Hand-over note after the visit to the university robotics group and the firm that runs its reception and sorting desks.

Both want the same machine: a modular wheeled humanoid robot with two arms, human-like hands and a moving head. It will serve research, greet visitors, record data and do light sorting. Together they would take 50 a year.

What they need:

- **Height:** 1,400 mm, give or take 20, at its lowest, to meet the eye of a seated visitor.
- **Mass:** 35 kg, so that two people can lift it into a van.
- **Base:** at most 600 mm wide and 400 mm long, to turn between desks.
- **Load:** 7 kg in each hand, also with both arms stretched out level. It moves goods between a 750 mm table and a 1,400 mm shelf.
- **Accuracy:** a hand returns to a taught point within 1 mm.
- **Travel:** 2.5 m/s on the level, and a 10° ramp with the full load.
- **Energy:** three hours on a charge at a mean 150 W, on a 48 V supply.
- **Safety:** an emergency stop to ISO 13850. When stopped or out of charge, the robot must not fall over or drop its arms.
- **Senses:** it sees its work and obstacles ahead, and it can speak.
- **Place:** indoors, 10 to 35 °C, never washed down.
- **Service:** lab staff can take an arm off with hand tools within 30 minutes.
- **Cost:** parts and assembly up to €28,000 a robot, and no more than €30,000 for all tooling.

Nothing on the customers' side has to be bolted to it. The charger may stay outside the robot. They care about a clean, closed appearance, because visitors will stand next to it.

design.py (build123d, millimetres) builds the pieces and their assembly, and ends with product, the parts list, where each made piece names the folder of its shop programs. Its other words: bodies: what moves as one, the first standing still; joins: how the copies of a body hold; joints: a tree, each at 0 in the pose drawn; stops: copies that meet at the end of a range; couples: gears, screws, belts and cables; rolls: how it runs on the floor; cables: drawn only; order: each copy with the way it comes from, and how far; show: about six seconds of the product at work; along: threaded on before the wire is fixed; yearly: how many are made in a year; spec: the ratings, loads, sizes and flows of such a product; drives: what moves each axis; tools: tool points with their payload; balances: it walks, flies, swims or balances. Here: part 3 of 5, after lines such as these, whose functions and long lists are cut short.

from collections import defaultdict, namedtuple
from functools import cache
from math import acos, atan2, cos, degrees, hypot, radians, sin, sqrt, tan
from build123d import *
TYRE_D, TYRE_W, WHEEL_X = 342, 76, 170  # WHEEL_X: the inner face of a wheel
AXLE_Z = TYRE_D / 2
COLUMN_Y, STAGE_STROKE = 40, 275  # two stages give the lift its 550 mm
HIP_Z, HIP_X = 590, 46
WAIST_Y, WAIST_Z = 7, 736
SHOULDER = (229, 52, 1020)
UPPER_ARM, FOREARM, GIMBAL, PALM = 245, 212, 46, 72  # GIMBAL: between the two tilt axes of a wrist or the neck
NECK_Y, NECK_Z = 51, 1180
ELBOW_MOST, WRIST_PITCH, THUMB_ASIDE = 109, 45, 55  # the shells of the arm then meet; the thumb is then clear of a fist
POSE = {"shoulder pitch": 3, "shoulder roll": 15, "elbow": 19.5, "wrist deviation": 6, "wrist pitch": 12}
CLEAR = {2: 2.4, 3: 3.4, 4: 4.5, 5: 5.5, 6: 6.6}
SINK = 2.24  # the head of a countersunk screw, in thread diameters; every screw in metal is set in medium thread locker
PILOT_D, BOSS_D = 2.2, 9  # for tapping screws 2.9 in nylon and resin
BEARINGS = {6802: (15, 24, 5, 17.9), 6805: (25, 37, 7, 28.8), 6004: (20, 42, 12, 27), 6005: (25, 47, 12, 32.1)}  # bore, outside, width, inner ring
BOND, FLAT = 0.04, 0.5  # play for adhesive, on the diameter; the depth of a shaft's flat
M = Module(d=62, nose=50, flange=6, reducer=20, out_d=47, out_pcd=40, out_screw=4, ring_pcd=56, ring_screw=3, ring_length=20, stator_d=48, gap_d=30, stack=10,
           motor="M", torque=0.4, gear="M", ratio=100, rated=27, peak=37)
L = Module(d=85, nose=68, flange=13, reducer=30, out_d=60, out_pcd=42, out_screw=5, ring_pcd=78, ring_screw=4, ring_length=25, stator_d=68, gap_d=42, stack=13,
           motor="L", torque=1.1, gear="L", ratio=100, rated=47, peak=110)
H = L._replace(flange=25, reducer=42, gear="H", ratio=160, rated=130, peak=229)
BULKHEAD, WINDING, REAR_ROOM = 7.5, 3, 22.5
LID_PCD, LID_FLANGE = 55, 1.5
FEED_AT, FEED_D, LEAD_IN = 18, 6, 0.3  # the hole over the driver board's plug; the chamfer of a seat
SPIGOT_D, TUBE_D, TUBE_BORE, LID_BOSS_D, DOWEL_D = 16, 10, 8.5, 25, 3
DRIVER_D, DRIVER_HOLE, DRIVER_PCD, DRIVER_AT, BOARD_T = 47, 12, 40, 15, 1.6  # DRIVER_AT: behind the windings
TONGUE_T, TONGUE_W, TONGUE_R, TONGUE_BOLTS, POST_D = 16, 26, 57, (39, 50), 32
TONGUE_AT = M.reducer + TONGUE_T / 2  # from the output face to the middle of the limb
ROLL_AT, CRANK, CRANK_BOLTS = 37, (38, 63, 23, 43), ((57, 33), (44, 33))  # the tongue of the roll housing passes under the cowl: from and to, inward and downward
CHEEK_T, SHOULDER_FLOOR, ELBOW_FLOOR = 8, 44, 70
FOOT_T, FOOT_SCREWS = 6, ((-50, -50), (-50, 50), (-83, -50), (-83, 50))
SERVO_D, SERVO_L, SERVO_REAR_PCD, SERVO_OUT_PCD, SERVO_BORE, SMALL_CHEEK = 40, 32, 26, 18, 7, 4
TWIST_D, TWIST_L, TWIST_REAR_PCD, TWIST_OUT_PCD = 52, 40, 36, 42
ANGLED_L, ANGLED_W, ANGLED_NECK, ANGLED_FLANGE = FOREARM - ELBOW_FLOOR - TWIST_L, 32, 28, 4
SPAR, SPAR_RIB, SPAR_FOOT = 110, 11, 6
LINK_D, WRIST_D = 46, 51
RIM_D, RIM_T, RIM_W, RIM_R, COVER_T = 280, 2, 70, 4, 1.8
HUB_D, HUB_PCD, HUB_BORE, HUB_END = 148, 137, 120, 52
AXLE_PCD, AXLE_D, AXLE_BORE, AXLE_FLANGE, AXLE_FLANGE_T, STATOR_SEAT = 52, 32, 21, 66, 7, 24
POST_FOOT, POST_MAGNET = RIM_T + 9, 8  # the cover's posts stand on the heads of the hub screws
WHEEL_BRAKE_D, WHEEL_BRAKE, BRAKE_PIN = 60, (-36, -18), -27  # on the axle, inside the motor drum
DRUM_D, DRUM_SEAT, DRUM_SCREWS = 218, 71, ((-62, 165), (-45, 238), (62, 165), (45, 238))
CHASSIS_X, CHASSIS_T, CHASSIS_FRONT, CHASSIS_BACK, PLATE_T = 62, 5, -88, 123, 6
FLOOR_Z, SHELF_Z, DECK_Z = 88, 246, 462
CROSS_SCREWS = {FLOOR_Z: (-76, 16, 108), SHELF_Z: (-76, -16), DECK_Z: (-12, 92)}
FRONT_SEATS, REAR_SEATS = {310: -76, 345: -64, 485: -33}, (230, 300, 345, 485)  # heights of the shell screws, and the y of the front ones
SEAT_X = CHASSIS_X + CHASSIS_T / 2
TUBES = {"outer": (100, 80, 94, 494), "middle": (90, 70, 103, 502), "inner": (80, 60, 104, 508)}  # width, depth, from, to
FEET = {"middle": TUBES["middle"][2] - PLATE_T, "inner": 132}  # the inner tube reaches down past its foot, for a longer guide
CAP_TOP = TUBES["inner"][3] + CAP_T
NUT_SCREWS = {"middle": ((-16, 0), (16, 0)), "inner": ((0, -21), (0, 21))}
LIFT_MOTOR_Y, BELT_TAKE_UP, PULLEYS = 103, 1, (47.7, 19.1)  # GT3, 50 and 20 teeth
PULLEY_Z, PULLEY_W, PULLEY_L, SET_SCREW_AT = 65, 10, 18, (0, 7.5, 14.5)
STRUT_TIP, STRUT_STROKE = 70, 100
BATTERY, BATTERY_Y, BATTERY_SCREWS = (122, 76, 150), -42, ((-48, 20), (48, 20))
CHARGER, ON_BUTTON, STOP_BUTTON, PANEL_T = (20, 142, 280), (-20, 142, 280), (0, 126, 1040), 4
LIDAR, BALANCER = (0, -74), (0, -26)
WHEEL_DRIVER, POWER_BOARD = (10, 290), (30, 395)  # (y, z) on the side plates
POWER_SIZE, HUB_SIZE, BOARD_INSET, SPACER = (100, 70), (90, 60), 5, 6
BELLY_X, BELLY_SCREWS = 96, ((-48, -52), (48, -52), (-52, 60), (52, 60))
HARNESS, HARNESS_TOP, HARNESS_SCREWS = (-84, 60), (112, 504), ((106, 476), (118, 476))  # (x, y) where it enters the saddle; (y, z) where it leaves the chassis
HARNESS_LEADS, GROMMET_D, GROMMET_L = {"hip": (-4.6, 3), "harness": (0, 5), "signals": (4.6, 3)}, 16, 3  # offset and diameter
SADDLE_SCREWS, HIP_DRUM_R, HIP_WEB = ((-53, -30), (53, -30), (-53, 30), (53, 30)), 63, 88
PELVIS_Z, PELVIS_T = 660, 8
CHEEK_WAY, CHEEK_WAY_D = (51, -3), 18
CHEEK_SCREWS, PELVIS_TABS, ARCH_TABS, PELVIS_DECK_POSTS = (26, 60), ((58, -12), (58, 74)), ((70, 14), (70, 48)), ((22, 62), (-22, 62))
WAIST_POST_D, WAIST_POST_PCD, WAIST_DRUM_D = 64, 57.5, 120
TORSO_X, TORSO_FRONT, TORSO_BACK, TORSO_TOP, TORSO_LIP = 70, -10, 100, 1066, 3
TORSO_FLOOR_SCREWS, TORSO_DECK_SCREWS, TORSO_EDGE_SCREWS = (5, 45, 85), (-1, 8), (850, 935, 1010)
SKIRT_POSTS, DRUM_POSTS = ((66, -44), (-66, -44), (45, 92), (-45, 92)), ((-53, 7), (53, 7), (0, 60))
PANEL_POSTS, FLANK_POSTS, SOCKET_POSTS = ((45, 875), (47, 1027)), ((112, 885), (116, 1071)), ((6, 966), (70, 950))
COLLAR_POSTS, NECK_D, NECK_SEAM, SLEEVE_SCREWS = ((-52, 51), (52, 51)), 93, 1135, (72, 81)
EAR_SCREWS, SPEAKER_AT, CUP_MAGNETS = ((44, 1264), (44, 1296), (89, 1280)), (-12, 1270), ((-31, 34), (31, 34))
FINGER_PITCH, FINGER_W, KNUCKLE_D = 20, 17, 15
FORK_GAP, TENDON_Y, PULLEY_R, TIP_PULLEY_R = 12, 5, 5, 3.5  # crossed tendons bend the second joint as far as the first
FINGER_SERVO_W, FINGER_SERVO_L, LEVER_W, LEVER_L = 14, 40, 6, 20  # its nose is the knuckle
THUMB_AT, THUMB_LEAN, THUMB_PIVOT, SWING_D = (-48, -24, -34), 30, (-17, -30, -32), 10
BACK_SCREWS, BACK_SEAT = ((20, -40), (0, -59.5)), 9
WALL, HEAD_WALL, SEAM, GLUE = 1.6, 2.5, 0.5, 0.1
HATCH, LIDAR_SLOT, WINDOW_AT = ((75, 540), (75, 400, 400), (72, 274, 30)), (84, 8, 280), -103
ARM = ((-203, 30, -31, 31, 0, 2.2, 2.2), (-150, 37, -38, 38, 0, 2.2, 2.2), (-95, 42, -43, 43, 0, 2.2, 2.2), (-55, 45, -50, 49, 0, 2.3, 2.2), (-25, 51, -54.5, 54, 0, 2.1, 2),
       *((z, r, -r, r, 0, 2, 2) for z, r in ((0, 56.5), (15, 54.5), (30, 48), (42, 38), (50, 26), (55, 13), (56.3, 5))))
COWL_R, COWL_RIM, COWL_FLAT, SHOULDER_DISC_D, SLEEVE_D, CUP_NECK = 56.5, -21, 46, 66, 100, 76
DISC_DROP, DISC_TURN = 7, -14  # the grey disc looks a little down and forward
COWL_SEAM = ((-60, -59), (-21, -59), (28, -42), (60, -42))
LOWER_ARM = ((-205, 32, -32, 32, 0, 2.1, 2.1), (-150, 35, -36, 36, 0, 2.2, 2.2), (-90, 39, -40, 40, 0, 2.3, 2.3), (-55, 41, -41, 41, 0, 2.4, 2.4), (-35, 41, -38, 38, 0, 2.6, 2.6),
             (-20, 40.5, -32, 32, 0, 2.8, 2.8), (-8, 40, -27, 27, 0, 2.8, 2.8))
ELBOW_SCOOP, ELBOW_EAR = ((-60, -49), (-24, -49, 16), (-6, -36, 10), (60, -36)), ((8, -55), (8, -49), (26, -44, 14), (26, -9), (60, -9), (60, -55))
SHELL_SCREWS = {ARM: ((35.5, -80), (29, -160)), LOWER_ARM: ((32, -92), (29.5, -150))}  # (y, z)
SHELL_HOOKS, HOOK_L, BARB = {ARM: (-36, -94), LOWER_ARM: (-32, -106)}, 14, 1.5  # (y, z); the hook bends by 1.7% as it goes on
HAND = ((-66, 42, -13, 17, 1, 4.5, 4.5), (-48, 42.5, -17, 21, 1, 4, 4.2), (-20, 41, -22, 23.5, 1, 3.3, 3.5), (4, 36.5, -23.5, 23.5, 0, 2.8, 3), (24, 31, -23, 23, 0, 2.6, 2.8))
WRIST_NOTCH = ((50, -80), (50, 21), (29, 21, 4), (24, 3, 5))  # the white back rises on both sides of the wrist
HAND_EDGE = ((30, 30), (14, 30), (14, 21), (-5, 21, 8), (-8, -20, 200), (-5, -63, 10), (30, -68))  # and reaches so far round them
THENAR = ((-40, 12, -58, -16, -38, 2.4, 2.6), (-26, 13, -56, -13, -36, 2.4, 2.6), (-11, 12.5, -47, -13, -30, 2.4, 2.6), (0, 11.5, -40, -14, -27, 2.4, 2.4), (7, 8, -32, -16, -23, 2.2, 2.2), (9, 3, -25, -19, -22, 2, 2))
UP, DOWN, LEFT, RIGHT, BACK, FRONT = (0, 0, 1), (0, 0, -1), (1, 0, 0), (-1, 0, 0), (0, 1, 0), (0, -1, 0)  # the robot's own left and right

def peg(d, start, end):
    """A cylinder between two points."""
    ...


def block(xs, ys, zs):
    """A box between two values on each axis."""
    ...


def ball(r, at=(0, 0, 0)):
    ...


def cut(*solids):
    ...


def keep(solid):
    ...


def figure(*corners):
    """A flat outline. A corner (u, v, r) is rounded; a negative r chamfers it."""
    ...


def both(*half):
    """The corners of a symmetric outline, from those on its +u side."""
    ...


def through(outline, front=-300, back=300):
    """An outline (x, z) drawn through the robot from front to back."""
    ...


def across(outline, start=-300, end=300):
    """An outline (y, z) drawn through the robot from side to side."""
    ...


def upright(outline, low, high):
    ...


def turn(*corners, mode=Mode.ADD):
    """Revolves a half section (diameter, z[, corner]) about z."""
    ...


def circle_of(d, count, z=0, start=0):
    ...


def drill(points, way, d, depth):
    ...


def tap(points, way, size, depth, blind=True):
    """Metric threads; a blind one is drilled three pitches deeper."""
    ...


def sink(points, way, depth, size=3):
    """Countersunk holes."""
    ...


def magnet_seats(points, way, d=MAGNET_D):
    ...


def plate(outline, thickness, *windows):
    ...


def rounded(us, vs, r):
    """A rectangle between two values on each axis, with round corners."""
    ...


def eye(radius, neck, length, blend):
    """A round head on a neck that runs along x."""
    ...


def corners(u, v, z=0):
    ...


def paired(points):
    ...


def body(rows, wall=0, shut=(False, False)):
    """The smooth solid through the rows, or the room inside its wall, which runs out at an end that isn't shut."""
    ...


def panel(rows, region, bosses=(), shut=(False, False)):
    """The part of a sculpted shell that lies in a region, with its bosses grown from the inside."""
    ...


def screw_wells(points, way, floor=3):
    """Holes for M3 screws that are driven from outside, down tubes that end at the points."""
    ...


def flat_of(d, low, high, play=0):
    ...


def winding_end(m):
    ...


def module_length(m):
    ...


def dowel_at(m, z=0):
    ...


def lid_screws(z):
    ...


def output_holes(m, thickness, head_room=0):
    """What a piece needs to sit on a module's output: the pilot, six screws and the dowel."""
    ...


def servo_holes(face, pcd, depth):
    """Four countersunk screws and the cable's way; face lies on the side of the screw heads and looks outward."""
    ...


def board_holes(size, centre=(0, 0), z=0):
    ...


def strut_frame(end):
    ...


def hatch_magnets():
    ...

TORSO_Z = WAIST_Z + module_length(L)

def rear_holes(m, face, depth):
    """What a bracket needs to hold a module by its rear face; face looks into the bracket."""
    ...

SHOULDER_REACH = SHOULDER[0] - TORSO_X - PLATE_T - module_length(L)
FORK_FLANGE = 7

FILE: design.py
def make_fork(m, reach):
    """Sits on a module's output and takes the tongue of the next housing, whose axis lies at z = reach."""
    tip, floor = reach - M.d / 2 - 1.5, reach - TONGUE_R
    bolts = [reach - r for r in TONGUE_BOLTS]
    with BuildPart() as fork:
        turn((SPIGOT_D + 0.05, 0, -0.3), (m.out_d + 3, 0), (m.out_d + 3, FORK_FLANGE, -0.5), (POST_D, FORK_FLANGE), (POST_D, tip, -1), (0, tip), (0, floor - 2),
             (SPIGOT_D - 2, floor - 2), (SPIGOT_D - 2, 3), (SPIGOT_D + 0.05, 3))
        cut(block((-POST_D, POST_D), (-TONGUE_T / 2 - 0.05, TONGUE_T / 2 + 0.05), (floor, tip)))
        drill(circle_of(m.out_pcd, 6), UP, CLEAR[m.out_screw], FORK_FLANGE)
        drill(dowel_at(m), UP, DOWEL_D + 0.1, FORK_FLANGE)
        drill([(0, POST_D / 2, z) for z in bolts], FRONT, 5.1, POST_D / 2)
        drill([(0, POST_D / 2, z) for z in bolts], FRONT, 9, 5)
        tap([(0, -POST_D / 2, z) for z in bolts], BACK, 5, POST_D / 2, blind=False)
        drill([(0, POST_D / 2, floor - 5.6)], FRONT, 6.5, POST_D / 2)  # the cable leaves here for the next housing
    return fork.part


def fork_flange(grow=0):
    return Rot(0, 0, -90) * eye(L.out_d / 2 + 1.5 + grow, POST_D / 2 + grow, CRANK[3] + grow, 7.5 - grow)


def crank_bolts(x):
    return [(x, -down, SHOULDER_REACH - inward) for inward, down in CRANK_BOLTS]


def make_shoulder_fork(side):
    """Sits on the output of the shoulder pitch, y up, and takes the cranked tongue; its bolts go in from behind."""
    near, far, top, low = CRANK
    rear, way = side * POST_D / 2, (-side, 0, 0)
    with BuildPart() as fork:
        plate(fork_flange(), FORK_FLANGE)
        add(block((-POST_D / 2, POST_D / 2), (-low, -top), (FORK_FLANGE, SHOULDER_REACH - near)))
        cut(block((-TONGUE_T / 2 - 0.05, TONGUE_T / 2 + 0.05), (-low, -top), (SHOULDER_REACH - far - 0.5, SHOULDER_REACH)))
        output_holes(L, FORK_FLANGE)
        turn((0, 0), (SPIGOT_D + 0.05 + 2 * LEAD_IN, 0), (SPIGOT_D + 0.05, LEAD_IN), (0, LEAD_IN), mode=Mode.SUBTRACT)
        drill(crank_bolts(rear), way, 5.1, POST_D / 2)
        drill(crank_bolts(rear), way, 9, 5)
        tap(crank_bolts(0), way, 5, POST_D / 2, blind=False)
    return fork.part


def angle_bracket(floor, floor_r, neck, middle):
    """A cheek on a module's output, and a floor square to it on the limb's middle line, which runs along x at z = -middle."""
    head, far = M.out_d / 2 + 2, floor_r + middle
    plate(eye(head, neck, floor, 8), CHEEK_T)
    add(across(figure(*both((neck, 1), (neck, -1), (floor_r, 16 - middle, 20), (floor_r, -far, floor_r - 0.5))), floor - CHEEK_T, floor))
    output_holes(M, CHEEK_T, 4)


def make_shoulder_bracket():
    with BuildPart() as bracket:
        angle_bracket(SHOULDER_FLOOR, M.d / 2 + 0.5, 15, ROLL_AT)
        rear_holes(M, Plane((SHOULDER_FLOOR, 0, -ROLL_AT), x_dir=BACK, z_dir=RIGHT), CHEEK_T)
        drill([(M.d / 2 + 1, 0, 0)], UP, 7.5, CHEEK_T)  # cable
        tap([(SHOULDER_FLOOR - CHEEK_T / 2, 0, -ROLL_AT - M.d / 2 - 0.5)], UP, 3, 8)
    return bracket.part


def make_elbow_bracket():
    with BuildPart() as bracket:
        angle_bracket(ELBOW_FLOOR, TWIST_D / 2 - 2, 13, TONGUE_AT)
        servo_holes(Plane((ELBOW_FLOOR - CHEEK_T, 0, -TONGUE_AT), z_dir=RIGHT), TWIST_REAR_PCD, CHEEK_T)
    return bracket.part


def make_spar():
    """From the output of the neck's yaw actuator to the back of its roll actuator."""
    inner, head = -SERVO_L / 2, SERVO_REAR_PCD / 2 + 4.3
    with BuildPart() as spar:
        add(block((-11, 11), (inner - SMALL_CHEEK, 11), (0, SPAR_FOOT)))
        add(through(Pos(0, SPAR) * Rot(0, 0, -90) * eye(head, 9, SPAR, 4.5), inner - SMALL_CHEEK, inner))
        add(through(figure(*both((11, 0), (11, 40), (9, SPAR - 32, 60), (9, SPAR - SERVO_D / 2 - 1, 2))), inner - SMALL_CHEEK, -SPAR_RIB))
        servo_holes(Plane((0, 0, SPAR_FOOT)), SERVO_OUT_PCD, SPAR_FOOT)
        servo_holes(Plane((0, inner - SMALL_CHEEK, SPAR), z_dir=FRONT), SERVO_REAR_PCD, SMALL_CHEEK)
        tap([(0, inner - SMALL_CHEEK, z) for z in SLEEVE_SCREWS], BACK, 3, SMALL_CHEEK - inner - SPAR_RIB, blind=False)
    return spar.part


def make_gimbal_link():
    """Joins the outputs of the two tilt actuators; the first axis is y, the second runs along x below it."""
    face, gap = SERVO_L / 2, SERVO_D / 2 + 1
    cheek = figure(*both((12, -face), (12, -face - 2), (10, -face - SMALL_CHEEK)))
    with BuildPart() as link:
        add(peg(LINK_D, (0, 0, gap - GIMBAL), (0, 0, -gap)))
        add([upright(cheek, -gap, 11.5), upright(Rot(0, 0, 90) * cheek, -GIMBAL - 11.5, gap - GIMBAL)])
        servo_holes(Plane((0, -face - SMALL_CHEEK, 0), z_dir=FRONT), SERVO_OUT_PCD, SMALL_CHEEK)
        servo_holes(Plane((face + SMALL_CHEEK, 0, -GIMBAL), z_dir=LEFT), SERVO_OUT_PCD, SMALL_CHEEK)
        drill(paired([(11, 13, -gap)]), DOWN, 7, GIMBAL - 2 * gap)  # cable
    return link.part


# ---------------------------------------------------------------- arm covers, drawn for the left arm about its joints
def make_shoulder_sleeve(side):
    """Drawn on the shoulder fork; the cowl slides under its rim."""
    flange, bore = L.out_d + 3, SLEEVE_D - 2 * WALL
    with BuildPart() as sleeve:
        turn((SLEEVE_D + 6 - 2 * WALL, -14), (SLEEVE_D + 6, -14), (SLEEVE_D + 6, 10, 2), (SLEEVE_D, 12), (SLEEVE_D, 42), (bore, 42), (bore, 10.5), (SLEEVE_D + 6 - 2 * WALL, 8.5), (SLEEVE_D + 6 - 2 * WALL, 3),
             (flange + 4, 3), (flange + 4, FORK_FLANGE), (flange - 2, FORK_FLANGE), (flange - 2, 1), (SLEEVE_D + 6 - 2 * WALL, 1))
        cut(ball(COWL_R + 1.5, (0, 0, SHOULDER_REACH)), peg(CUP_NECK + 2, (0, 0, SHOULDER_REACH), (0, -60, SHOULDER_REACH)), upright(fork_flange(GLUE), 0, FORK_FLANGE))
        drill(crank_bolts(side * 20), (side, 0, 0), 9.5, 30)  # for the two bolts that hold the arm
    return sleeve.part


def cowl_side(way):
    return through(figure(*((x, z + way * SEAM / 2) for x, z in COWL_SEAM), (60, 300 * way), (-60, 300 * way)))


def cup_lugs(way):
    """Two lugs inside the seam of the ball, on the side of the cowl (1) or of the cup (-1)."""
    return [peg(BOSS_D, (COWL_RIM, k * y, k * z), (COWL_RIM + 5 * way, k * y, k * z)) for y, z in CUP_MAGNETS for k in (1, 1.1)]


@cache
def make_shoulder_cup():
    """The dark half of the shoulder ball, held on the rim of the cowl by two pairs of magnets. Fork and cable pass in its slot, inside the sleeve."""
    bore, low = CUP_NECK - 2 * WALL, -SHOULDER_FLOOR - 0.5
    with BuildPart() as cup:
        add([ball(COWL_R), peg(CUP_NECK, (0, 0, 0), (0, 0, COWL_SEAM[0][1] + 2))])
        keep(block((-70, COWL_RIM), (-70, 70), (-70, 70)))
        cut(ball(COWL_R - WALL).cut(*cup_lugs(-1)), peg(bore, (0, 0, 0), (0, 0, -70)), block((-70, 0), (-POST_D / 2 - 1, POST_D / 2 + 10), (low, 70)))
        magnet_seats([(COWL_RIM, *p) for p in CUP_MAGNETS], RIGHT)
    return cup.part


@cache
def make_cowl():
    seat = (0, M.d / 2 + 0.5, CHEEK_T / 2 - SHOULDER_FLOOR)
    with BuildPart() as cowl:
        region = cowl_side(1) & block((COWL_RIM, 70), (-70, 70), (-70, 70))
        panel(ARM, region, [peg(BOSS_D, seat, (0, 70, seat[2])), Rot(0, DISC_DROP, DISC_TURN) * peg(SHOULDER_DISC_D + 10, (COWL_FLAT - WALL - 1, 0, 0), (70, 0, 0)), *cup_lugs(1)], (False, True))
        magnet_seats([(COWL_RIM, *p) for p in CUP_MAGNETS], LEFT)
        cut(block((COWL_RIM, 0), (-46, 0), (-70, -SHOULDER_FLOOR)))  # passes the bracket as it goes on
        cut(Rot(0, DISC_DROP, DISC_TURN) * peg(SHOULDER_DISC_D + 0.1, (COWL_FLAT - 1, 0, 0), (70, 0, 0)))
        screw_wells([seat], BACK)
    return cowl.part


def arm_half(rows, side, region, grip_d, grip_z, extra=()):
    """Half a limb shell. The halves hook together at the front seam, and two screws across the rear seam draw their ribs onto the actuator."""
    seats, (hook_y, hook_z) = [(0, y, z) for y, z in SHELL_SCREWS[rows]], SHELL_HOOKS[rows]
    ledge = block((-HOOK_L, 6), (-60, hook_y), (hook_z - 5, hook_z + 5))
    rib = block((-60, 60), (-60, 60), (grip_z - 2, grip_z + 2)).cut(peg(grip_d, (0, 0, 0), (0, 0, -200)))
    half = block((side * SEAM / 2, side * 60), (-60, 60), (-210, 60))
    panel(rows, region & half, [rib, ledge, *(peg(BOSS_D, (-60, y, z), (60, y, z)) for _, y, z in seats), *extra], (False, rows == ARM))
    if side > 0:
        hook = ((6, -1), (6, 1.8), (-HOOK_L - 4.5, 1.8), (-HOOK_L - 4.5, 0.6), (-HOOK_L - 0.6, -BARB), (-HOOK_L - 0.1, -BARB), (-HOOK_L - 0.1, 0.1), (1, 0.1), (1, -1))
        add(upright(Pos(0, hook_y) * figure(*hook), hook_z - 4, hook_z + 4))
        drill(seats, LEFT, PILOT_D, 9)
    else:
        screw_wells(seats, RIGHT)


@cache
def make_upper_arm_shell(side):
    with BuildPart() as shell:
        arm_half(ARM, side, cowl_side(-1), M.d, SHELL_SCREWS[ARM][0][1])
        cut(across(figure((-50, -196), (-18, -196, 8), (-8, -205), (-50, -205))))
    return shell.part


@cache
def make_forearm_shell(side):
    """The outer half carries the white ring of the elbow."""
    cap = TONGUE_AT + CHEEK_T
    with BuildPart() as shell:
        below = across(figure(*ELBOW_SCOOP, (60, -210), (-60, -210)))
        arm_half(LOWER_ARM, side, below.fuse(through(figure(*ELBOW_EAR))) if side > 0 else below, TWIST_D, SHELL_SCREWS[LOWER_ARM][0][1])
        if side > 0:
            add(Solid.revolve(figure((TONGUE_AT - 3, 0), (cap + 5, 0), (cap + 5, M.d / 2 - 1.5, 2.5), (TONGUE_AT - 3, M.d / 2 - 1.5)).face(), 360, Axis.X))
            cut(across(Rot(0, 0, -90) * eye(M.d / 2 - 4.5, 14, 48, 8), 0, cap + 0.5), peg(M.d + 2, (0, 0, 0), (TONGUE_AT - 4, 0, 0)))
            drill([(cap + 3.5, 0, 0)], LEFT, M.d - 11.9, 10)
    return shell.part


def make_elbow_cap():
    """The lid of the elbow module, on the inner side of the arm; drawn on the housing's rear face, looking outward."""
    with BuildPart() as cap:
        turn((0, 0), (M.stator_d - 1, 0), (M.stator_d - 1, -2), (M.stator_d + 2.5, -2, -0.4), (M.stator_d + 2.5, 0), (M.d, 0), (M.d, 2, 1), (M.d - 8, 4, 1), (M.d - 12, 4), (M.d - 13, 3), (M.d - 15, 3),
             (M.d - 16, 4), (0, 4))
        drill(lid_screws(LID_FLANGE), UP, 2 * SINK, 3)
        sink(lid_screws(LID_FLANGE), DOWN, LID_FLANGE, 2)
    return cap.part


def make_wrist_collar():
    """A plain cylinder, bonded round the gimbal link; its round shoulder turns inside the forearm."""
    low = SERVO_D / 2 + 1 - GIMBAL
    with BuildPart() as collar:
        add([peg(WRIST_D, (0, 0, low), (0, 0, 0)), ball(WRIST_D / 2) & block((-30, 30), (-30, 30), (0, 8))])
        drill([(0, 0, low)], UP, LINK_D + BOND, 40)
    return collar.part


def make_wrist_cuff():
    """Bonded on the angled actuator, it shuts the mouth of the forearm."""
    top, half = ANGLED_NECK + 4, ANGLED_W / 2 + GLUE
    with BuildPart() as cuff:
        turn((50, 11.5), (60, 11.5), (60, 13), (53, 13), (50, top), (0, top), (0, top - 3), (47, top - 3))
        cut(upright(rounded((-half, half), (-half, half), 1), 0, top), block((-half - 5, 0), (-4, 4), (top - 4, top)))
    return cuff.part


# ---------------------------------------------------------------- hand: the left one, about the pitch axis, its back toward +x
def hand_body(rows, wall=0):
    return body(rows, wall).rotate(Axis.Z, -90)


def knuckle(k):
    return Pos(0, (k - 1.5) * FINGER_PITCH, -PALM)


def thumb_frame(s=1):
    return Pos(s * THUMB_AT[0], *THUMB_AT[1:]) * Rot(0, s * THUMB_LEAN, 0) * Rot(0, 0, 90 + 90 * s)


def servo_pocket(frame):
    half = FINGER_SERVO_W / 2 + GLUE
    return frame * block((-half, half), (-half, half), (0, FINGER_SERVO_L))


@cache
def make_palm():
    """The wrist's pitch actuator lies across its top; below it are the ways of the leads, the controller and the finger servos."""
    (x, y, z), rear, leads = THUMB_PIVOT, -SERVO_L / 2, FINGER_SERVO_L - PALM
    with BuildPart() as palm:
        add(hand_body(HAND, WALL + 0.45) & block((-40, 40), (-50, 50), (8 - PALM, 5)).fuse(peg(34, (0, rear, 0), (0, -50, 0))))
        add(Pos(x, y) * Solid.revolve((Plane.XZ * figure((0, z - 0.3), (7, z - 0.3), (7, z - 10, 6), (0, z - 10))).face(), 360, Axis.Z))
        add(upright(figure((x, y - 7), (-4, y - 7), (-4, y + 14), (x - 4, y + 5)), z - 5, z - 0.3))
        cut(*(servo_pocket(knuckle(k)) for k in range(4)), peg(SERVO_D + 0.4, (0, rear, 0), (0, 50, 0)), through(figure((-17, -1), (17, -1), (30, 12), (-30, 12)), -rear - 0.5, 50))
        cut(block((-5, 30), (-33, 33), (leads, leads + 7)), block((9, 30), (-15.1, 15.1), (-56.1, leads)), block((-3, 30), (rear - 10, rear - SMALL_CHEEK), (leads, 3.5)))
        cut(peg(SWING_D + 4.8, (x, y, z - 0.3), (x, y, 30)), peg(3, (x, y + 4, -3), (0, y + 4, -3)), block((-2.5, 3), (rear - SMALL_CHEEK, rear - 1), (-11, 0)))
        servo_holes(Plane((0, rear - SMALL_CHEEK, 0), z_dir=FRONT), SERVO_REAR_PCD, SMALL_CHEEK)
        drill([(u, rear - SMALL_CHEEK, v) for u, v, _ in circle_of(SERVO_REAR_PCD, 4, 0, 45)], FRONT, 7, 30)
        drill([(BACK_SEAT, *p) for p in BACK_SCREWS], LEFT, 6.7, 20)
        screw_wells([(BACK_SEAT, *p) for p in BACK_SCREWS], RIGHT)
        cut(peg(3 + BOND, (x, y, z), (x, y, z - 8)).cut(Pos(x, y, z) * flat_of(3, -8, 0, BOND / 2)))
    return palm.part


@cache
def make_hand_back():
    with BuildPart() as back:
        add(hand_body(HAND) & across(figure(*both(*WRIST_NOTCH))) & through(figure(*HAND_EDGE)))
        cut(hand_body(HAND, WALL).cut(*(peg(6.4, (BACK_SEAT, *p), (40, *p)) for p in BACK_SCREWS)))
        drill([(BACK_SEAT, *p) for p in BACK_SCREWS], LEFT, PILOT_D, 7.5)
    return back.part


@cache
def make_thenar():
    """The ball of the thumb holds the thumb's servo and, against the palm, the one that swings it."""
    x, y, z = THUMB_PIVOT
    with BuildPart() as thenar:
        add(Pos(0, THUMB_AT[1] - 1) * hand_body(THENAR))
        cut(thumb_frame() * through(figure((30, 8), (-9, 8), (-32, -14), (30, -40))), block((x - 9, 0), (-60, 0), (-60, z)))
        cut(upright(figure((-22.3, 0), (-22.3, -18), (x - 1, y + 5), (x, y - 10), (0, y - 10), (0, 0)), -60, 30))
        add(Pos(x, y) * Solid.revolve((Plane.XZ * figure((0, z), (7, z), (7, 6, 6.5), (0, 6))).face(), 360, Axis.Z))
        cut(Rot(0, -WRIST_PITCH, 0) * peg(WRIST_D + 1, (0, 0, SERVO_D / 2 + 0.5), (0, 0, 60)))  # the wrist collar comes here
        cut(servo_pocket(thumb_frame()), peg(SWING_D + BOND, (x, y, z), (x, y, z + 24)), peg(3, (x, y, z), (x, y, -2)), peg(3, (x + 9, y + 3, -3), (x - 12, y + 3, -3)))
    return thenar.part


def make_swing_servo():
    with BuildPart() as servo:
        turn((3.1, 0), (SWING_D, 0), (SWING_D, 24), (0, 24), (0, 8), (3.1, 8))
    return servo.part


def make_finger_servo():
    """A motor and a worm gear; the first tendon is fixed in the groove of its nose."""
    half = FINGER_SERVO_W / 2
    with BuildPart() as case:
        add(through(figure((-half, FINGER_SERVO_L), (-half, -half, half - 0.1), (half, -half, half - 0.1), (half, FINGER_SERVO_L)), -half, half))
        cut(block((-half, half), (-LEVER_W / 2 - 0.1, LEVER_W / 2 + 0.1), (-half, half + 0.1)).cut(peg(4, (0, -half, 0), (0, half, 0))))
        cut(block((-half, half), (-TENDON_Y - 0.6, -TENDON_Y + 0.6), (-half, half)).cut(peg(2 * PULLEY_R - 0.8, (0, -half, 0), (0, 0, 0))))
    return case.part


def make_finger_lever():
    with BuildPart() as lever:
        add(through(Rot(0, 0, -90) * eye(FINGER_SERVO_W / 2, LEVER_W / 2, LEVER_L, 1), -LEVER_W / 2, LEVER_W / 2))
        drill([(0, -LEVER_W / 2, 0)], BACK, 4.1, LEVER_W)
    return lever.part


def phalanx(thick, length):
    """The rounded body of a segment, and the fork of the joint at its end; both ends are cut back on the side of the palm."""
    joint, half = -length, FINGER_W * thick / 36
    with BuildPart() as bar:
        extrude(Plane.XY.offset(-8) * rounded((-thick / 2, thick / 2), (-half, half), thick / 2.5), length - 12, dir=DOWN)
        fillet(bar.edges().filter_by(Plane.XY), 1.8)
        cut(through(figure((0, 0), (-20, -21), (-20, 0))), through(figure((0, joint), (-20, joint + 21), (-20, joint))))
        add(peg(KNUCKLE_D, (0, -FINGER_W / 2, joint), (0, FINGER_W / 2, joint)))
        cut(block((-20, 20), (-FORK_GAP / 2, FORK_GAP / 2), (joint - 20, joint + KNUCKLE_D / 2 + 0.1)))
    return bar.part


def tendon_slit(side, length):
    return block((-PULLEY_R - 0.4, PULLEY_R + 0.4), (side * (TENDON_Y - 0.8), side * (TENDON_Y + 0.8)), (-length + KNUCKLE_D / 2, 0))


def finger_hub(start, end):
    """Turns in the fork of the segment before; its ends are stepped down to pulleys."""
    step = TENDON_Y - 1.1
    add([through(Rot(0, 0, -90) * eye(KNUCKLE_D / 2 - 0.3, 4.5, 12, 1), -step, step), peg(2 * PULLEY_R - 0.8, (0, start, 0), (0, end, 0))])
    drill([(0, -9, 0)], BACK, 3.2, 18)


def make_root_segment(digit):
    """Bonded on the servo's lever. The pulley in its fork anchors the tendon of the fingertip."""
    joint, half = -digit.root, LEVER_W / 2 + GLUE
    with BuildPart() as segment:
        add(phalanx(digit.thick, digit.root))
        if digit.middle:
            add(peg(2 * TIP_PULLEY_R - 0.8, (0, TENDON_Y - 0.8, joint), (0, FORK_GAP / 2, joint)))
        cut(block((-half, half), (-half, half), (-LEVER_L, 0)), tendon_slit(-1, digit.root))
        drill([(0, -9, joint)], BACK, 3 + BOND, 18)
    return segment.part


def make_middle_segment(digit):
    with BuildPart() as segment:
        add(phalanx(digit.thick - 1, digit.middle))
        cut(tendon_slit(1, digit.middle))
        finger_hub(0.3 - FORK_GAP / 2, 0)
        drill([(0, -9, -digit.middle)], BACK, 3 + BOND, 18)
    return segment.part

def make_tip_segment(digit):
    half = digit.thick / 2 - (0.8 if digit.middle else 0)
    with BuildPart() as segment:
        turn((0, -8), (2 * half, -8, 2), (2 * half - 4, -digit.tip, half - 2.2), (0, -digit.tip))
        cut(through(figure((0, 0), (-20, -16), (-20, 0))))
        finger_hub(0.3 - FORK_GAP / 2, FORK_GAP / 2 - 0.3)
    return segment.part


def make_rod(d, length):
    with BuildPart() as rod:
        Cylinder(d / 2, length, align=(Align.CENTER, Align.CENTER, Align.MIN))
    return rod.part


def make_hand_controller():
    with BuildPart() as controller:
        add(block((9, 15), (-15, 15), (-56, -30)))
    return controller.part


# ---------------------------------------------------------------- where the copies go, and in which order
places, bodies = defaultdict(list), defaultdict(list, base=[])
joins, joints, drives, couples, stops, cables, tools = [], [], [], [], [], [], []
HERE = Location()


def axes(frame, at, z, x=None):
    return frame * Plane(at, x_dir=x, z_dir=z).location


def point(frame, at=(0, 0, 0)):
    return [round(c, 3) for c in (frame * Pos(at)).position]


def heading(frame, way):
    return [round(c, 6) for c in ((frame * Pos(way)).position - frame.position).normalized()]


def copy_of(piece, link, at):
    places[piece].append(at)
    bodies[link].append(f"{piece}-{len(places[piece])}")
    return bodies[link][-1]


class Bench:
    """A sub-assembly. A way is where the piece comes from, in the axes of its place."""

    def __init__(self, name):
        self.name, self.steps = name, []

    def step(self, copies, frame, way, travel):
        self.steps.append({"put": copies, **({"from": heading(frame, way), "travel": travel} if self.steps else {})})
        return copies

    def put(self, piece, link, at=HERE, way=UP, travel=100, **held):
        """held: the kind of each join, with the copy that it is joined to."""
        name = self.step([copy_of(piece, link, at)], at, way, travel)[0]
        joins.extend([name, other, how] for how, other in held.items())
        return name

    def unit(self, parts, at, way=UP, travel=100):
        return self.step([copy_of(piece, link, at) for piece, link in parts], at, way, travel)

    def bearing(self, number, outer_link, inner_link, at, way, seat):
        outer, inner = self.unit([(f"Outer ring {number}", outer_link), (f"Inner ring {number}", inner_link)], at, way, 70)
        joins.append([outer, seat, "press"])
        return inner

    def screws(self, piece, link, frame, points, way):
        """The heads bear at the points and look along the way."""
        return self.step([copy_of(piece, link, axes(frame, p, way)) for p in points], frame, way, float(piece.rpartition("x")[2]) + 6)

    def magnets(self, link, frame, points, way, carrier, piece="Magnet"):
        """Bonded into seats that run along the way."""
        return [self.put(piece, link, axes(frame, p, way), DOWN, 10, glue=carrier) for p in points]

    def mount(self, other, frame, way, travel):
        self.steps.append({"group": other.name, "steps": other.steps})
        self.step(["@" + other.name], frame, way, travel)


def joint(name, on, moves, frame, axis, span=None, kind="hinge"):
    joints.append({"name": name, "type": kind, "on": on, "moves": moves, "at": point(frame), "axis": heading(frame, axis), **({"range": list(span)} if span else {})})


def attract(magnets, others):
    joins.extend([a, b, "magnet"] for a, b in zip(magnets, others))


def drive(name, by, rated, peak, speed, brake=False):
    drives.append({"joint": name, "by": list(by), "rated": rated, "peak": peak, "speed": speed, "brake": brake})


def cable(d, *stretches, finish="black rubber"):
    """Each stretch is (link, frame, corners...); the corners are rounded to four diameters where there is room."""
    links, at = zip(*((link, Vector(point(frame, p))) for link, frame, *points in stretches for p in points))
    runs = [b - a for a, b in zip(at, at[1:])]
    ease = [0, *(4 * d * tan(radians(a.get_angle(b)) / 2) for a, b in zip(runs, runs[1:])), 0]
    way = []
    for k, run in enumerate(runs):
        to, share = run.normalized(), min(1, run.length / (ease[k] + ease[k + 1] or 1))
        ends = [(links[k], at[k] + to * ease[k] * share), (links[k + 1], at[k + 1] - to * ease[k + 1] * share)]
        way += [[link, [round(c, 2) for c in p], [round(c, 4) for c in to]] for link, p in (ends if (ends[1][1] - ends[0][1]).length > 1 else ends[-1:] if k == len(runs) - 1 else ends[:1])]
    cables.append({"d": d, "finish": finish, "through": way})


def module(name, m, housing, link, driven, at, out, speed, lid=None, plug=0):
    """Builds a joint module. Its housing is part of link and lies at "at"; its output is part of driven and lies at "out"; plug turns the driver's plug."""
    size, rotor, bench = "L" if m.d == L.d else "M", name + " rotor", Bench(name + " module")
    motor = at * Pos(0, 0, L.reducer - H.reducer if m is H else 0)  # the hip has the motor of size L, behind its longer reducer
    end, shaft, shield = at * Pos(0, 0, winding_end(m)) * Rot(0, 0, plug), Bench(name + " shaft"), Bench(name + " shield")
    case = bench.put(housing, link, at)
    front = bench.bearing(6802, link, rotor, at * Pos(0, 0, -m.reducer - BULKHEAD), DOWN, case)
    stator = bench.put(f"Stator {m.motor}", link, motor, DOWN, glue=case)
    spindle = shaft.put(f"Rotor shaft {m.motor}", rotor, motor)
    magnets = shaft.put(f"Rotor {m.motor}", rotor, motor, DOWN, glue=spindle)
    bench.mount(shaft, at, DOWN, 100)
    carrier = shield.put(f"End shield {size}", link, end)
    rear = shield.bearing(6802, link, rotor, end * Pos(0, 0, -4), UP, carrier)
    bench.mount(shield, at, DOWN, 60)
    disc = bench.unit([("Brake", link), ("Brake disc", rotor)], end, DOWN, 60)[1]
    bench.put("Motor encoder ring", rotor, end * Pos(0, 0, -13.5), DOWN, 40, glue=spindle)
    flange, wave = copy_of(f"Reducer output {m.gear}", driven, out), copy_of(f"Wave generator {m.gear}", rotor, at)
    bench.step([copy_of(f"Reducer ring {m.gear}", link, at), flange, wave], at, UP, 40)
    bench.screws(f"Screw M{m.ring_screw}x{m.ring_length}", link, at, circle_of(m.ring_pcd, 6, -m.flange), UP)
    tube = bench.put(f"Cable tube {m.gear}", driven, out, UP, press=flange)
    bench.put("Joint driver", link, end * Pos(0, 0, -DRIVER_AT) * Rot(180, 0, 0), UP, 30)
    bench.screws("Screw M2x16", link, end, circle_of(DRIVER_PCD, 3, -DRIVER_AT - BOARD_T, 60), DOWN)
    bench.put("Output encoder ring", driven, end * Pos(0, 0, -19.6), DOWN, 20, press=tube)
    back = at * Pos(0, 0, -module_length(m))
    if lid in ("Roll lid", "Elbow cap"):
        bench.put(lid, link, back * Rot(180, 0, 0), UP, 20)
        bench.screws("Sunk screw M2x6", link, back, lid_screws(-LID_FLANGE), DOWN)
    else:
        bench.lid = bench.put(lid or f"Lid {size}", link, back, DOWN, 20, press=case)
    bench.put("Dowel 3x8", driven, out * Pos(*dowel_at(m, -4)), UP, 20, press=flange)
    joins.extend([piece, other, "press"] for piece, other in ((front, spindle), (rear, spindle), (wave, spindle)))
    joins.extend([[disc, spindle, "glue"], [carrier, case, "glue"]])
    joint(rotor, link, rotor, at, UP)
    couples.append({"follows": rotor, "drive": name, "ratio": -m.ratio, "between": [wave, flange], "unit": True})
    drive(name, (stator, magnets), m.rated, m.peak, speed, brake=True)
    bench.case = case
    return bench


def servo(bench, name, link, driven, at, out, way, travel=60):
    """A small actuator."""
    parts = bench.step([copy_of("Actuator case", link, at), copy_of("Actuator output", driven, out)], at, way, travel)
    drive(name, parts, 3.5, 9, 180)
    return parts[0]


def servo_screws(bench, link, frame, rear, depth=SMALL_CHEEK):
    points = circle_of(SERVO_REAR_PCD, 4, -SERVO_L - depth, 45) if rear else circle_of(SERVO_OUT_PCD, 4, depth, 45)
    bench.screws(f"Sunk screw M3x{8 if depth < 5 else 10 if depth < 7 else 12}", link, frame, points, DOWN if rear else UP)


def board_on_spacers(bench, piece, size, link, frame):
    bench.step([copy_of("Spacer", link, frame * Pos(p)) for p in board_holes(size)], frame, UP, 30)
    bench.put(piece, link, frame * Pos(0, 0, SPACER), UP, 30)
    bench.screws("Screw M3x12", link, frame, board_holes(size, z=SPACER + BOARD_T), UP)


def panel_part(bench, piece, nut, link, at):
    bench.put(piece, link, axes(HERE, at, BACK), UP, 40)
    bench.put(nut, link, axes(HERE, at, FRONT) * Pos(0, 0, PANEL_T), UP, 20)


robot = Bench("robot")
SIDES = ((1, "left", "Left"), (-1, "right", "Right"))

# Lift
COLUMN = Pos(0, COLUMN_Y, 0)
lift, stage = Bench("lift"), Bench("middle stage")
inner_tube = lift.put("Inner column", "lift", COLUMN)
lift.put("Inner foot", "lift", COLUMN * Pos(0, 0, FEET["inner"]), DOWN, 50, weld=inner_tube)
lift.put("Column cap", "lift", COLUMN * Pos(0, 0, TUBES["inner"][3]), UP, 20, weld=inner_tube)
middle_collar = lift.put("Middle collar", "stage", COLUMN, DOWN, 400)
inner_shoe = lift.put("Inner shoe", "lift", COLUMN, DOWN, 120, glue=inner_tube)
screw, first_nut, hollow_screw, second_nut = lift.unit([("Lift screw", "lift screw"), ("First nut", "stage"), ("Hollow screw", "hollow screw"), ("Second nut", "lift")], COLUMN, DOWN, 400)
lift.screws("Screw M4x10", "lift", COLUMN, [(*p, FEET["inner"] - 5) for p in NUT_SCREWS["inner"]], DOWN)
middle_tube = stage.put("Middle column", "stage", COLUMN)
middle_foot = stage.put("Middle foot", "stage", COLUMN * Pos(0, 0, FEET["middle"]), DOWN, 20, weld=middle_tube)
outer_collar = stage.put("Outer collar", "base", COLUMN, DOWN, 420)
middle_shoe = stage.put("Middle shoe", "stage", COLUMN, DOWN, 130, glue=middle_tube)
lift.mount(stage, HERE, DOWN, 460)
lift.screws("Screw M4x10", "stage", COLUMN, [(*p, TUBES["middle"][2] - 2) for p in NUT_SCREWS["middle"]], DOWN)

floor = robot.put("Floor", "base", Pos(0, 0, FLOOR_Z))
outer_tube = robot.put("Outer column", "base", COLUMN, UP, 20, weld=floor)
robot.put("Deck", "base", Pos(0, 0, DECK_Z), UP, 50, weld=outer_tube)
robot.mount(lift, HERE, UP, 460)
joins += [[middle_collar, middle_tube, "glue"], [outer_collar, outer_tube, "glue"]]
sleeve = robot.step([copy_of("Screw support", "base", COLUMN), copy_of("Support bearing", "lift screw", COLUMN * Pos(0, 0, FLOOR_Z - 10))], HERE, DOWN, 50)[1]
joins.append([sleeve, screw, "press"])
robot.screws("Screw M4x10", "base", COLUMN, paired([(22, 0, FLOOR_Z - 4)]), DOWN)
LIFT_MOTOR = Pos(0, LIFT_MOTOR_Y, FLOOR_Z + PLATE_T)
lift_motor = robot.step([copy_of("Lift motor", "base", LIFT_MOTOR), copy_of("Lift motor shaft", "lift motor", Pos(0, LIFT_MOTOR_Y, PULLEY_Z))], HERE, UP, 60)
robot.screws("Screw M4x12", "base", LIFT_MOTOR, corners(16, 16, -PLATE_T), DOWN)
SMALL_PULLEY, LARGE_PULLEY = Pos(0, LIFT_MOTOR_Y, PULLEY_Z), axes(COLUMN, (0, 0, PULLEY_Z + PULLEY_W), DOWN, RIGHT)
pulleys = [robot.put("Motor pulley", "lift motor", SMALL_PULLEY, DOWN, 30)]
robot.screws("Set screw M3x4", "lift motor", SMALL_PULLEY, [SET_SCREW_AT], BACK)
belt = robot.put("Lift belt", "base", COLUMN * Pos(0, 0, PULLEY_Z + 0.5), DOWN, 30)
pulleys.append(robot.put("Screw pulley", "lift screw", LARGE_PULLEY, UP, 30))
robot.screws("Set screw M3x4", "lift screw", LARGE_PULLEY, [SET_SCREW_AT], BACK)
joint("lift", "base", "stage", COLUMN * Pos(0, 0, TUBES["outer"][3]), UP, (0, STAGE_STROKE), "slide")
joint("lift second stage", "stage", "lift", COLUMN * Pos(0, 0, TUBES["middle"][3]), UP, (0, STAGE_STROKE), "slide")
joint("lift screw", "base", "lift screw", COLUMN * Pos(0, 0, FLOOR_Z), UP)
joint("hollow screw", "stage", "hollow screw", COLUMN * Pos(0, 0, 125), UP)
joint("lift motor", "base", "lift motor", LIFT_MOTOR, UP)
LEAD = 5  # each stage, so the hip rises 10 mm a turn: 200 mm/s at 3,000 rpm of the motor
couples += [{"follows": "lift screw", "drive": "lift", "ratio": -360 / LEAD, "between": [screw, first_nut], "unit": True},
            {"follows": "hollow screw", "drive": "lift screw", "ratio": 1, "between": [hollow_screw, screw], "unit": True},
            {"follows": "lift second stage", "drive": "hollow screw", "ratio": -LEAD / 360, "between": [second_nut, hollow_screw], "unit": True},
            {"follows": "lift motor", "drive": "lift screw", "between": pulleys, "belt": belt}]
stops += [{"joint": "lift", "at": 0, "between": [middle_shoe, floor]}, {"joint": "lift", "at": STAGE_STROKE, "between": [middle_shoe, outer_collar]},
          {"joint": "lift second stage", "at": 0, "between": [inner_shoe, middle_foot]}, {"joint": "lift second stage", "at": STAGE_STROKE, "between": [inner_shoe, middle_collar]}]
# At the first stage, which carries twice the load at half the speed: 0.48 N m through belt and screws at 80%.
drive("lift", lift_motor, 1200, 3600, 100, brake=True)


# Chassis
def strut(end, way):
    at, name = strut_frame(end), end + " strut"
    drive(name, robot.unit([("Strut case", "base"), ("Strut rod", name)], at, way, 30), 200, 300, 20)
    robot.screws("Screw M3x12", "base", at, [(0, y, -PLATE_T) for y in (-14, 14)], DOWN)
    joint(name, "base", name, at, DOWN, (0, STRUT_STROKE), "slide")


strut("rear", UP)
shelf, SHELF_TOP = Bench("shelf"), Pos(0, 0, SHELF_Z + PLATE_T)
shelf.put("Shelf", "base", Pos(0, 0, SHELF_Z))
for unit, (x, y), span in (("Lidar", LIDAR, 23), ("Balance controller", BALANCER, 30)):
    shelf.put(unit, "base", SHELF_TOP * Pos(x, y), UP, 30)
    shelf.screws("Screw M3x8", "base", SHELF_TOP, paired([(span, y, 3)]), UP)
robot.mount(shelf, HERE, UP, 30)
for s, side, Side in SIDES:
    out, face = (s, 0, 0), s * (CHASSIS_X + CHASSIS_T)
    robot.put("Side plate", "base", axes(HERE, (min(face, s * CHASSIS_X), 0, 0), LEFT, BACK), (0, 0, s), 30)
    robot.screws("Screw M4x12", "base", HERE, [(face, y, z + PLATE_T / 2) for z, ys in CROSS_SCREWS.items() for y in ys], out)
    driver = axes(HERE, (face, *WHEEL_DRIVER), out, (0, s, 0))
    robot.put("Wheel driver", "base", driver, UP, 30)
    robot.screws("Screw M3x8", "base", driver, paired([(34, 0, 3)]), UP)
anchor = Bench("harness bracket")
bracket = anchor.put("Harness bracket", "base", axes(HERE, (-CHASSIS_X, 0, 0), LEFT, BACK))
anchor.put("Harness grommet", "base", axes(HERE, (GROMMET_L - CHASSIS_X, *HARNESS_TOP), LEFT, DOWN), UP, 15, press=bracket)  # a grommet sits in its groove
robot.mount(anchor, HERE, BACK, 30)
robot.screws("Screw M3x8", "base", HERE, [(-CHASSIS_X - CHASSIS_T, *p) for p in HARNESS_SCREWS], RIGHT)
POWER = axes(HERE, (CHASSIS_X + CHASSIS_T, *POWER_BOARD), LEFT, BACK)
board_on_spacers(robot, "Power board", POWER_SIZE, "base", POWER)
WHEELS, axles = {s: axes(HERE, (s * WHEEL_X, 0, AXLE_Z), (s, 0, 0), (0, s, 0)) for s in (1, -1)}, {}
for s, at in WHEELS.items():
    axles[s] = robot.put("Axle", "base", at, UP, 40)
    robot.screws("Screw M5x12", "base", at, circle_of(AXLE_PCD, 6, CHASSIS_X + CHASSIS_T + AXLE_FLANGE_T - WHEEL_X), UP)
robot.put("Battery", "base", Pos(0, BATTERY_Y, FLOOR_Z + PLATE_T), FRONT, 120)
robot.screws("Screw M4x12", "base", HERE, [(x, BATTERY_Y + y, FLOOR_Z) for x, y in BATTERY_SCREWS], DOWN)
strut("front", RIGHT)
robot.put("Belly pan", "base", HERE, DOWN, 120)
robot.screws("Screw M4x10", "base", HERE, [(*p, FLOOR_Z - 5) for p in BELLY_SCREWS], DOWN)

# Wheels
for s, side, Side in SIDES:
    wheel, at, out, axle = side + " wheel", WHEELS[s], (s, 0, 0), axles[s]
    robot.put(f"{Side} front liner", "base", HERE, out, 200)
    robot.put(f"{Side} rear liner", "base", HERE, out, 200)
    robot.put("Motor drum", "base", Rot(0, 0, 90 - 90 * s), LEFT, 170)
    robot.screws("Screw M3x12", "base", HERE, [(s * (DRUM_SEAT + 4), *p) for p in DRUM_SCREWS], out)
    back, front, tyre = Bench(side + " hub flange"), Bench(side + " hub drum"), Bench(side + " rim")
    flange = back.put("Hub flange", wheel, at)
    joins.append([back.bearing(6005, wheel, "base", at * Pos(0, 0, -15.5), DOWN, flange), axle, "press"])
    back.put("Wheel encoder ring", wheel, at * Pos(0, 0, -2.5), UP, 20, glue=flange)
    back.put("Wheel brake ring", wheel, at, DOWN, 20, glue=flange)
    robot.put("Dowel 4x8", "base", axes(at, (0, 6 - AXLE_D / 2, BRAKE_PIN), FRONT), UP, 15, press=axle)
    robot.put("Wheel brake", "base", at, UP, 110, glue=axle)
    robot.mount(back, at, UP, 90)
    robot.put("Dowel 4x8", "base", axes(at, (0, 6 - STATOR_SEAT / 2, 30), FRONT), UP, 15, press=axle)
    coils = Bench(side + " hub stator")
    stator = coils.put("Hub stator", "base", at)
    coils.put("Wheel sensor ring", "base", at * Pos(0, 0, 7 - BOARD_T), DOWN, 20, glue=stator)
    robot.mount(coils, at, UP, 60)
    joins.append([stator, axle, "press"])
    rim = tyre.put("Rim", wheel, at)
    tyre.put("Tyre", wheel, at, UP, 90, glue=rim)
    robot.mount(tyre, at, UP, 70)
    drum = front.put("Hub drum", wheel, at)
    joins.append([front.bearing(6004, wheel, "base", at * Pos(0, 0, 38), DOWN, drum), axle, "press"])
    magnets = front.put("Hub rotor", wheel, at * Pos(0, 0, 10), DOWN, 40, glue=drum)
    robot.mount(front, at, UP, 90)
    heads = robot.screws("Screw M5x12", wheel, at, circle_of(HUB_PCD, 6, RIM_T + 4), UP)
    robot.put("Axle washer", "base", at * Pos(0, 0, 50), UP, 40)
    robot.screws("Screw M6x12", "base", at, [(0, 0, 52)], UP)
    cap = Bench(side + " wheel cover")
    cover = cap.put("Wheel cover", wheel, at)
    for k, p in enumerate(circle_of(HUB_PCD, 6, POST_FOOT)):
        post = cap.put("Cover post", wheel, at * Rot(0, 0, 60 * k), DOWN, 30, glue=cover)
        attract(cap.magnets(wheel, at, [p], UP, post, "Cover magnet"), heads[k:])
    robot.mount(cap, at, UP, 80)
    joint(wheel, "base", wheel, Pos(s * WHEEL_X, 0, AXLE_Z), LEFT)
    drive(wheel, (stator, magnets), 10, 18, 1000, brake=True)

# Hip and waist
saddle = Bench("saddle")
saddle.put("Harness grommet", "lift", axes(HERE, (*HARNESS, CAP_TOP), DOWN, LEFT), UP, 15, press=saddle.put("Saddle", "lift"))
robot.mount(saddle, HERE, UP, 60)
robot.screws("Screw M3x8", "lift", COLUMN, [(*p, CAP_TOP + 2) for p in SADDLE_SCREWS], UP)
HIP, HIP_OUT = (axes(HERE, (HIP_X, COLUMN_Y, HIP_Z), LEFT, x) for x in (DOWN, UP))
hip, idle = module("hip", H, "Hip housing", "lift", "pelvis", HIP, HIP_OUT, 45, "Hip lid", 90), Bench("idle cheek")
hip.put("Driven cheek", "pelvis", HIP_OUT, UP, 20)
hip.screws("Screw M5x16", "pelvis", HIP_OUT, circle_of(L.out_pcd, 6, CHEEK_T), UP)
cheek = idle.put("Idle cheek", "pelvis", HIP_OUT * Pos(0, 0, -2 * HIP_X - CHEEK_T))
joins.append([idle.bearing(6805, "pelvis", "lift", HIP_OUT * Pos(0, 0, -2 * HIP_X - BEARINGS[6805][2]), UP, cheek), hip.lid, "press"])
idle.put("Cheek bush", "pelvis", axes(HIP_OUT, (*CHEEK_WAY, -2 * HIP_X - CHEEK_T), DOWN), UP, 15, press=cheek)  # it snaps in behind barbs
hip.mount(idle, HIP, DOWN, 20)
robot.mount(hip, HERE, UP, 160)
robot.screws("Screw M5x12", "lift", COLUMN, [(HIP_X + z, y, CAP_TOP + FOOT_T) for z, y in FOOT_SCREWS], UP)
joint("hip", "lift", "pelvis", HIP, UP, (-10, 30))

WAIST, PELVIS_TOP_Z = axes(HERE, (0, WAIST_Y, WAIST_Z), DOWN, LEFT), PELVIS_Z + PELVIS_T
waist, pelvis = module("waist", L, "Housing L", "torso", "pelvis", WAIST, WAIST, 90), Bench("pelvis plate")
waist.put("Waist post", "pelvis", WAIST, UP, 20)
waist.screws("Screw M5x16", "pelvis", WAIST, circle_of(L.out_pcd, 6, CHEEK_T), UP)
pelvis.put("Pelvis plate", "pelvis", Pos(0, 0, PELVIS_Z))
for s, side, Side in SIDES:
    pelvis.put(f"{Side} hip arch", "pelvis", HERE, (s, 0, 0), 60)
pelvis.screws("Screw M3x10", "pelvis", HERE, paired([(*p, PELVIS_TOP_Z + 4) for p in ARCH_TABS]), UP)
pelvis.put("Pelvis deck", "pelvis", HERE, UP, 40)
pelvis.screws("Tapping screw 2.9x16", "pelvis", HERE, [(*p, PELVIS_Z) for p in PELVIS_DECK_POSTS], DOWN)
waist.mount(pelvis, HERE, DOWN, 80)
waist.screws("Screw M4x16", "pelvis", Pos(0, WAIST_Y, PELVIS_Z), circle_of(WAIST_POST_PCD, 6), DOWN)
robot.mount(waist, HERE, UP, 130)
robot.screws("Screw M5x16", "pelvis", HERE, paired([(HIP_X + CHEEK_T / 2, y, PELVIS_TOP_Z) for y in CHEEK_SCREWS]), UP)
robot.put("Pelvis front", "pelvis", HERE, FRONT, 120)
robot.put("Pelvis back", "pelvis", HERE, BACK, 120)
robot.screws("Screw M3x10", "pelvis", HERE, paired([(*p, PELVIS_TOP_Z + 4) for p in PELVIS_TABS]), UP)
joint("waist", "pelvis", "torso", WAIST, DOWN, (-90, 90))

# Pedestal covers
rear_apron = Bench("rear apron")
rear_apron.put("Rear apron", "base")
panel_part(rear_apron, "Charging socket", "Socket nut", "base", CHARGER)
panel_part(rear_apron, "On button", "Socket nut", "base", ON_BUTTON)
robot.mount(rear_apron, HERE, BACK, 150)
apron = Bench("pedestal front")
shell = apron.put("Pedestal front", "base")
for rail in ("Left pedestal rail", "Right pedestal rail", "Apron rail"):
    apron.put(rail, "base", HERE, BACK, 180, glue=shell)
robot.mount(apron, HERE, FRONT, 180)
for s, side, Side in SIDES:
    robot.put(f"{Side} rear flank", "base", HERE, BACK, 150)
robot.screws("Screw M3x8", "base", HERE, paired([(SEAT_X, CHASSIS_BACK + 3, z) for z in REAR_SEATS]), BACK)
catches = robot.screws("Screw M3x8", "base", HERE, paired([(SEAT_X, y - 3, z) for z, y in FRONT_SEATS.items()]), FRONT)[2:]
hatch = Bench("hatch")
lid = hatch.put("Hatch", "base")
hatch.put("Lidar window", "base", axes(HERE, (0, WINDOW_AT + 1.5, 0), FRONT, LEFT), DOWN, 70, glue=lid)
attract(hatch.magnets("base", HERE, hatch_magnets(), FRONT, lid), catches)
robot.mount(hatch, HERE, FRONT, 100)

# Torso
torso = Bench("torso floor")
torso.put("Lead bush", "torso", Pos(FEED_AT, WAIST_Y, TORSO_Z + PLATE_T), UP, 15, press=torso.put("Torso floor", "torso", Pos(0, 0, TORSO_Z)))
torso.put("Waist drum", "torso", Pos(0, WAIST_Y, TORSO_Z), DOWN, 30)
torso.put("Chest skirt", "torso", HERE, DOWN, 130)
torso.screws("Tapping screw 2.9x13", "torso", HERE, [(*p, TORSO_Z + PLATE_T) for p in SKIRT_POSTS + DRUM_POSTS], UP)
robot.mount(torso, HERE, UP, 100)
robot.screws("Screw M4x12", "torso", WAIST, circle_of(L.ring_pcd, 6, -module_length(L) - PLATE_T), DOWN)

Arm = namedtuple("Arm", "pitch fork roll bracket twist post elbow crank forearm wrist link nod cheek hand")


def arm_frames(s):
    """The frames of one arm's modules and of what sits on their outputs."""
    root = Pos(s * SHOULDER[0], *SHOULDER[1:])
    pitched = root * Rot(POSE["shoulder pitch"], 0, 0)
    upper = pitched * Rot(0, -s * POSE["shoulder roll"], 0)
    elbow = upper * Pos(0, 0, -UPPER_ARM)
    fore = elbow * Rot(-POSE["elbow"], 0, 0)
    wrist = fore * Pos(0, 0, -FOREARM)
    link = wrist * Rot(POSE["wrist deviation"], 0, 0)
    hand = link * Pos(0, 0, -GIMBAL) * Rot(0, s * POSE["wrist pitch"], 0)
    out, seat, drop = (s, 0, 0), (-s * SHOULDER_REACH, 0, 0), (0, 0, -SHOULDER_FLOOR - module_length(M))
    return upper, fore, Arm(axes(root, seat, out, BACK), axes(pitched, seat, out, (0, s, 0)), axes(pitched, (0, -ROLL_AT, 0), FRONT, (-s, 0, 0)), axes(upper, (0, -ROLL_AT, 0), FRONT, DOWN),
                            axes(upper, drop, DOWN, LEFT), axes(upper, drop, DOWN, (0, -s, 0)), axes(elbow, (s * TONGUE_AT, 0, 0), out, UP), axes(fore, (s * TONGUE_AT, 0, 0), out, DOWN),
                            axes(wrist, (0, 0, ANGLED_L), DOWN, LEFT), wrist, link, axes(hand, (0, SERVO_L / 2, 0), BACK, UP), axes(link, (0, SERVO_L / 2, -GIMBAL), BACK, UP), hand)


for s, side, Side in SIDES:
    arm, face = arm_frames(s)[2], s * (TORSO_X + PLATE_T)
    shoulder = module(side + " shoulder pitch", L, "Housing L", "torso", side + " shoulder", arm.pitch, arm.fork, 120)
    wall = shoulder.put("Torso side", "torso", axes(HERE, (min(face, s * TORSO_X), 0, 0), LEFT, BACK), (0, 0, -s), 20)
    shoulder.put("Lead bush", "torso", axes(arm.pitch, (FEED_AT, 0, -module_length(L) - PLATE_T), DOWN), UP, 15, press=wall)
    shoulder.screws("Screw M4x12", "torso", arm.pitch, circle_of(L.ring_pcd, 6, -module_length(L) - PLATE_T), DOWN)
    shoulder.put(f"{Side} socket ring", "torso", HERE, (s, 0, 0), 100)
    shoulder.screws("Tapping screw 2.9x13", "torso", HERE, [(s * TORSO_X, *p) for p in SOCKET_POSTS], (-s, 0, 0))
    robot.mount(shoulder, HERE, UP, 280)
    robot.screws("Screw M4x12", "torso", HERE, [(face, y, TORSO_Z + PLATE_T / 2) for y in TORSO_FLOOR_SCREWS], (s, 0, 0))

# Neck and head
YAW, ROLL = Pos(0, NECK_Y, NECK_Z - SPAR), axes(HERE, (0, NECK_Y + SERVO_L / 2, NECK_Z), BACK, LEFT)
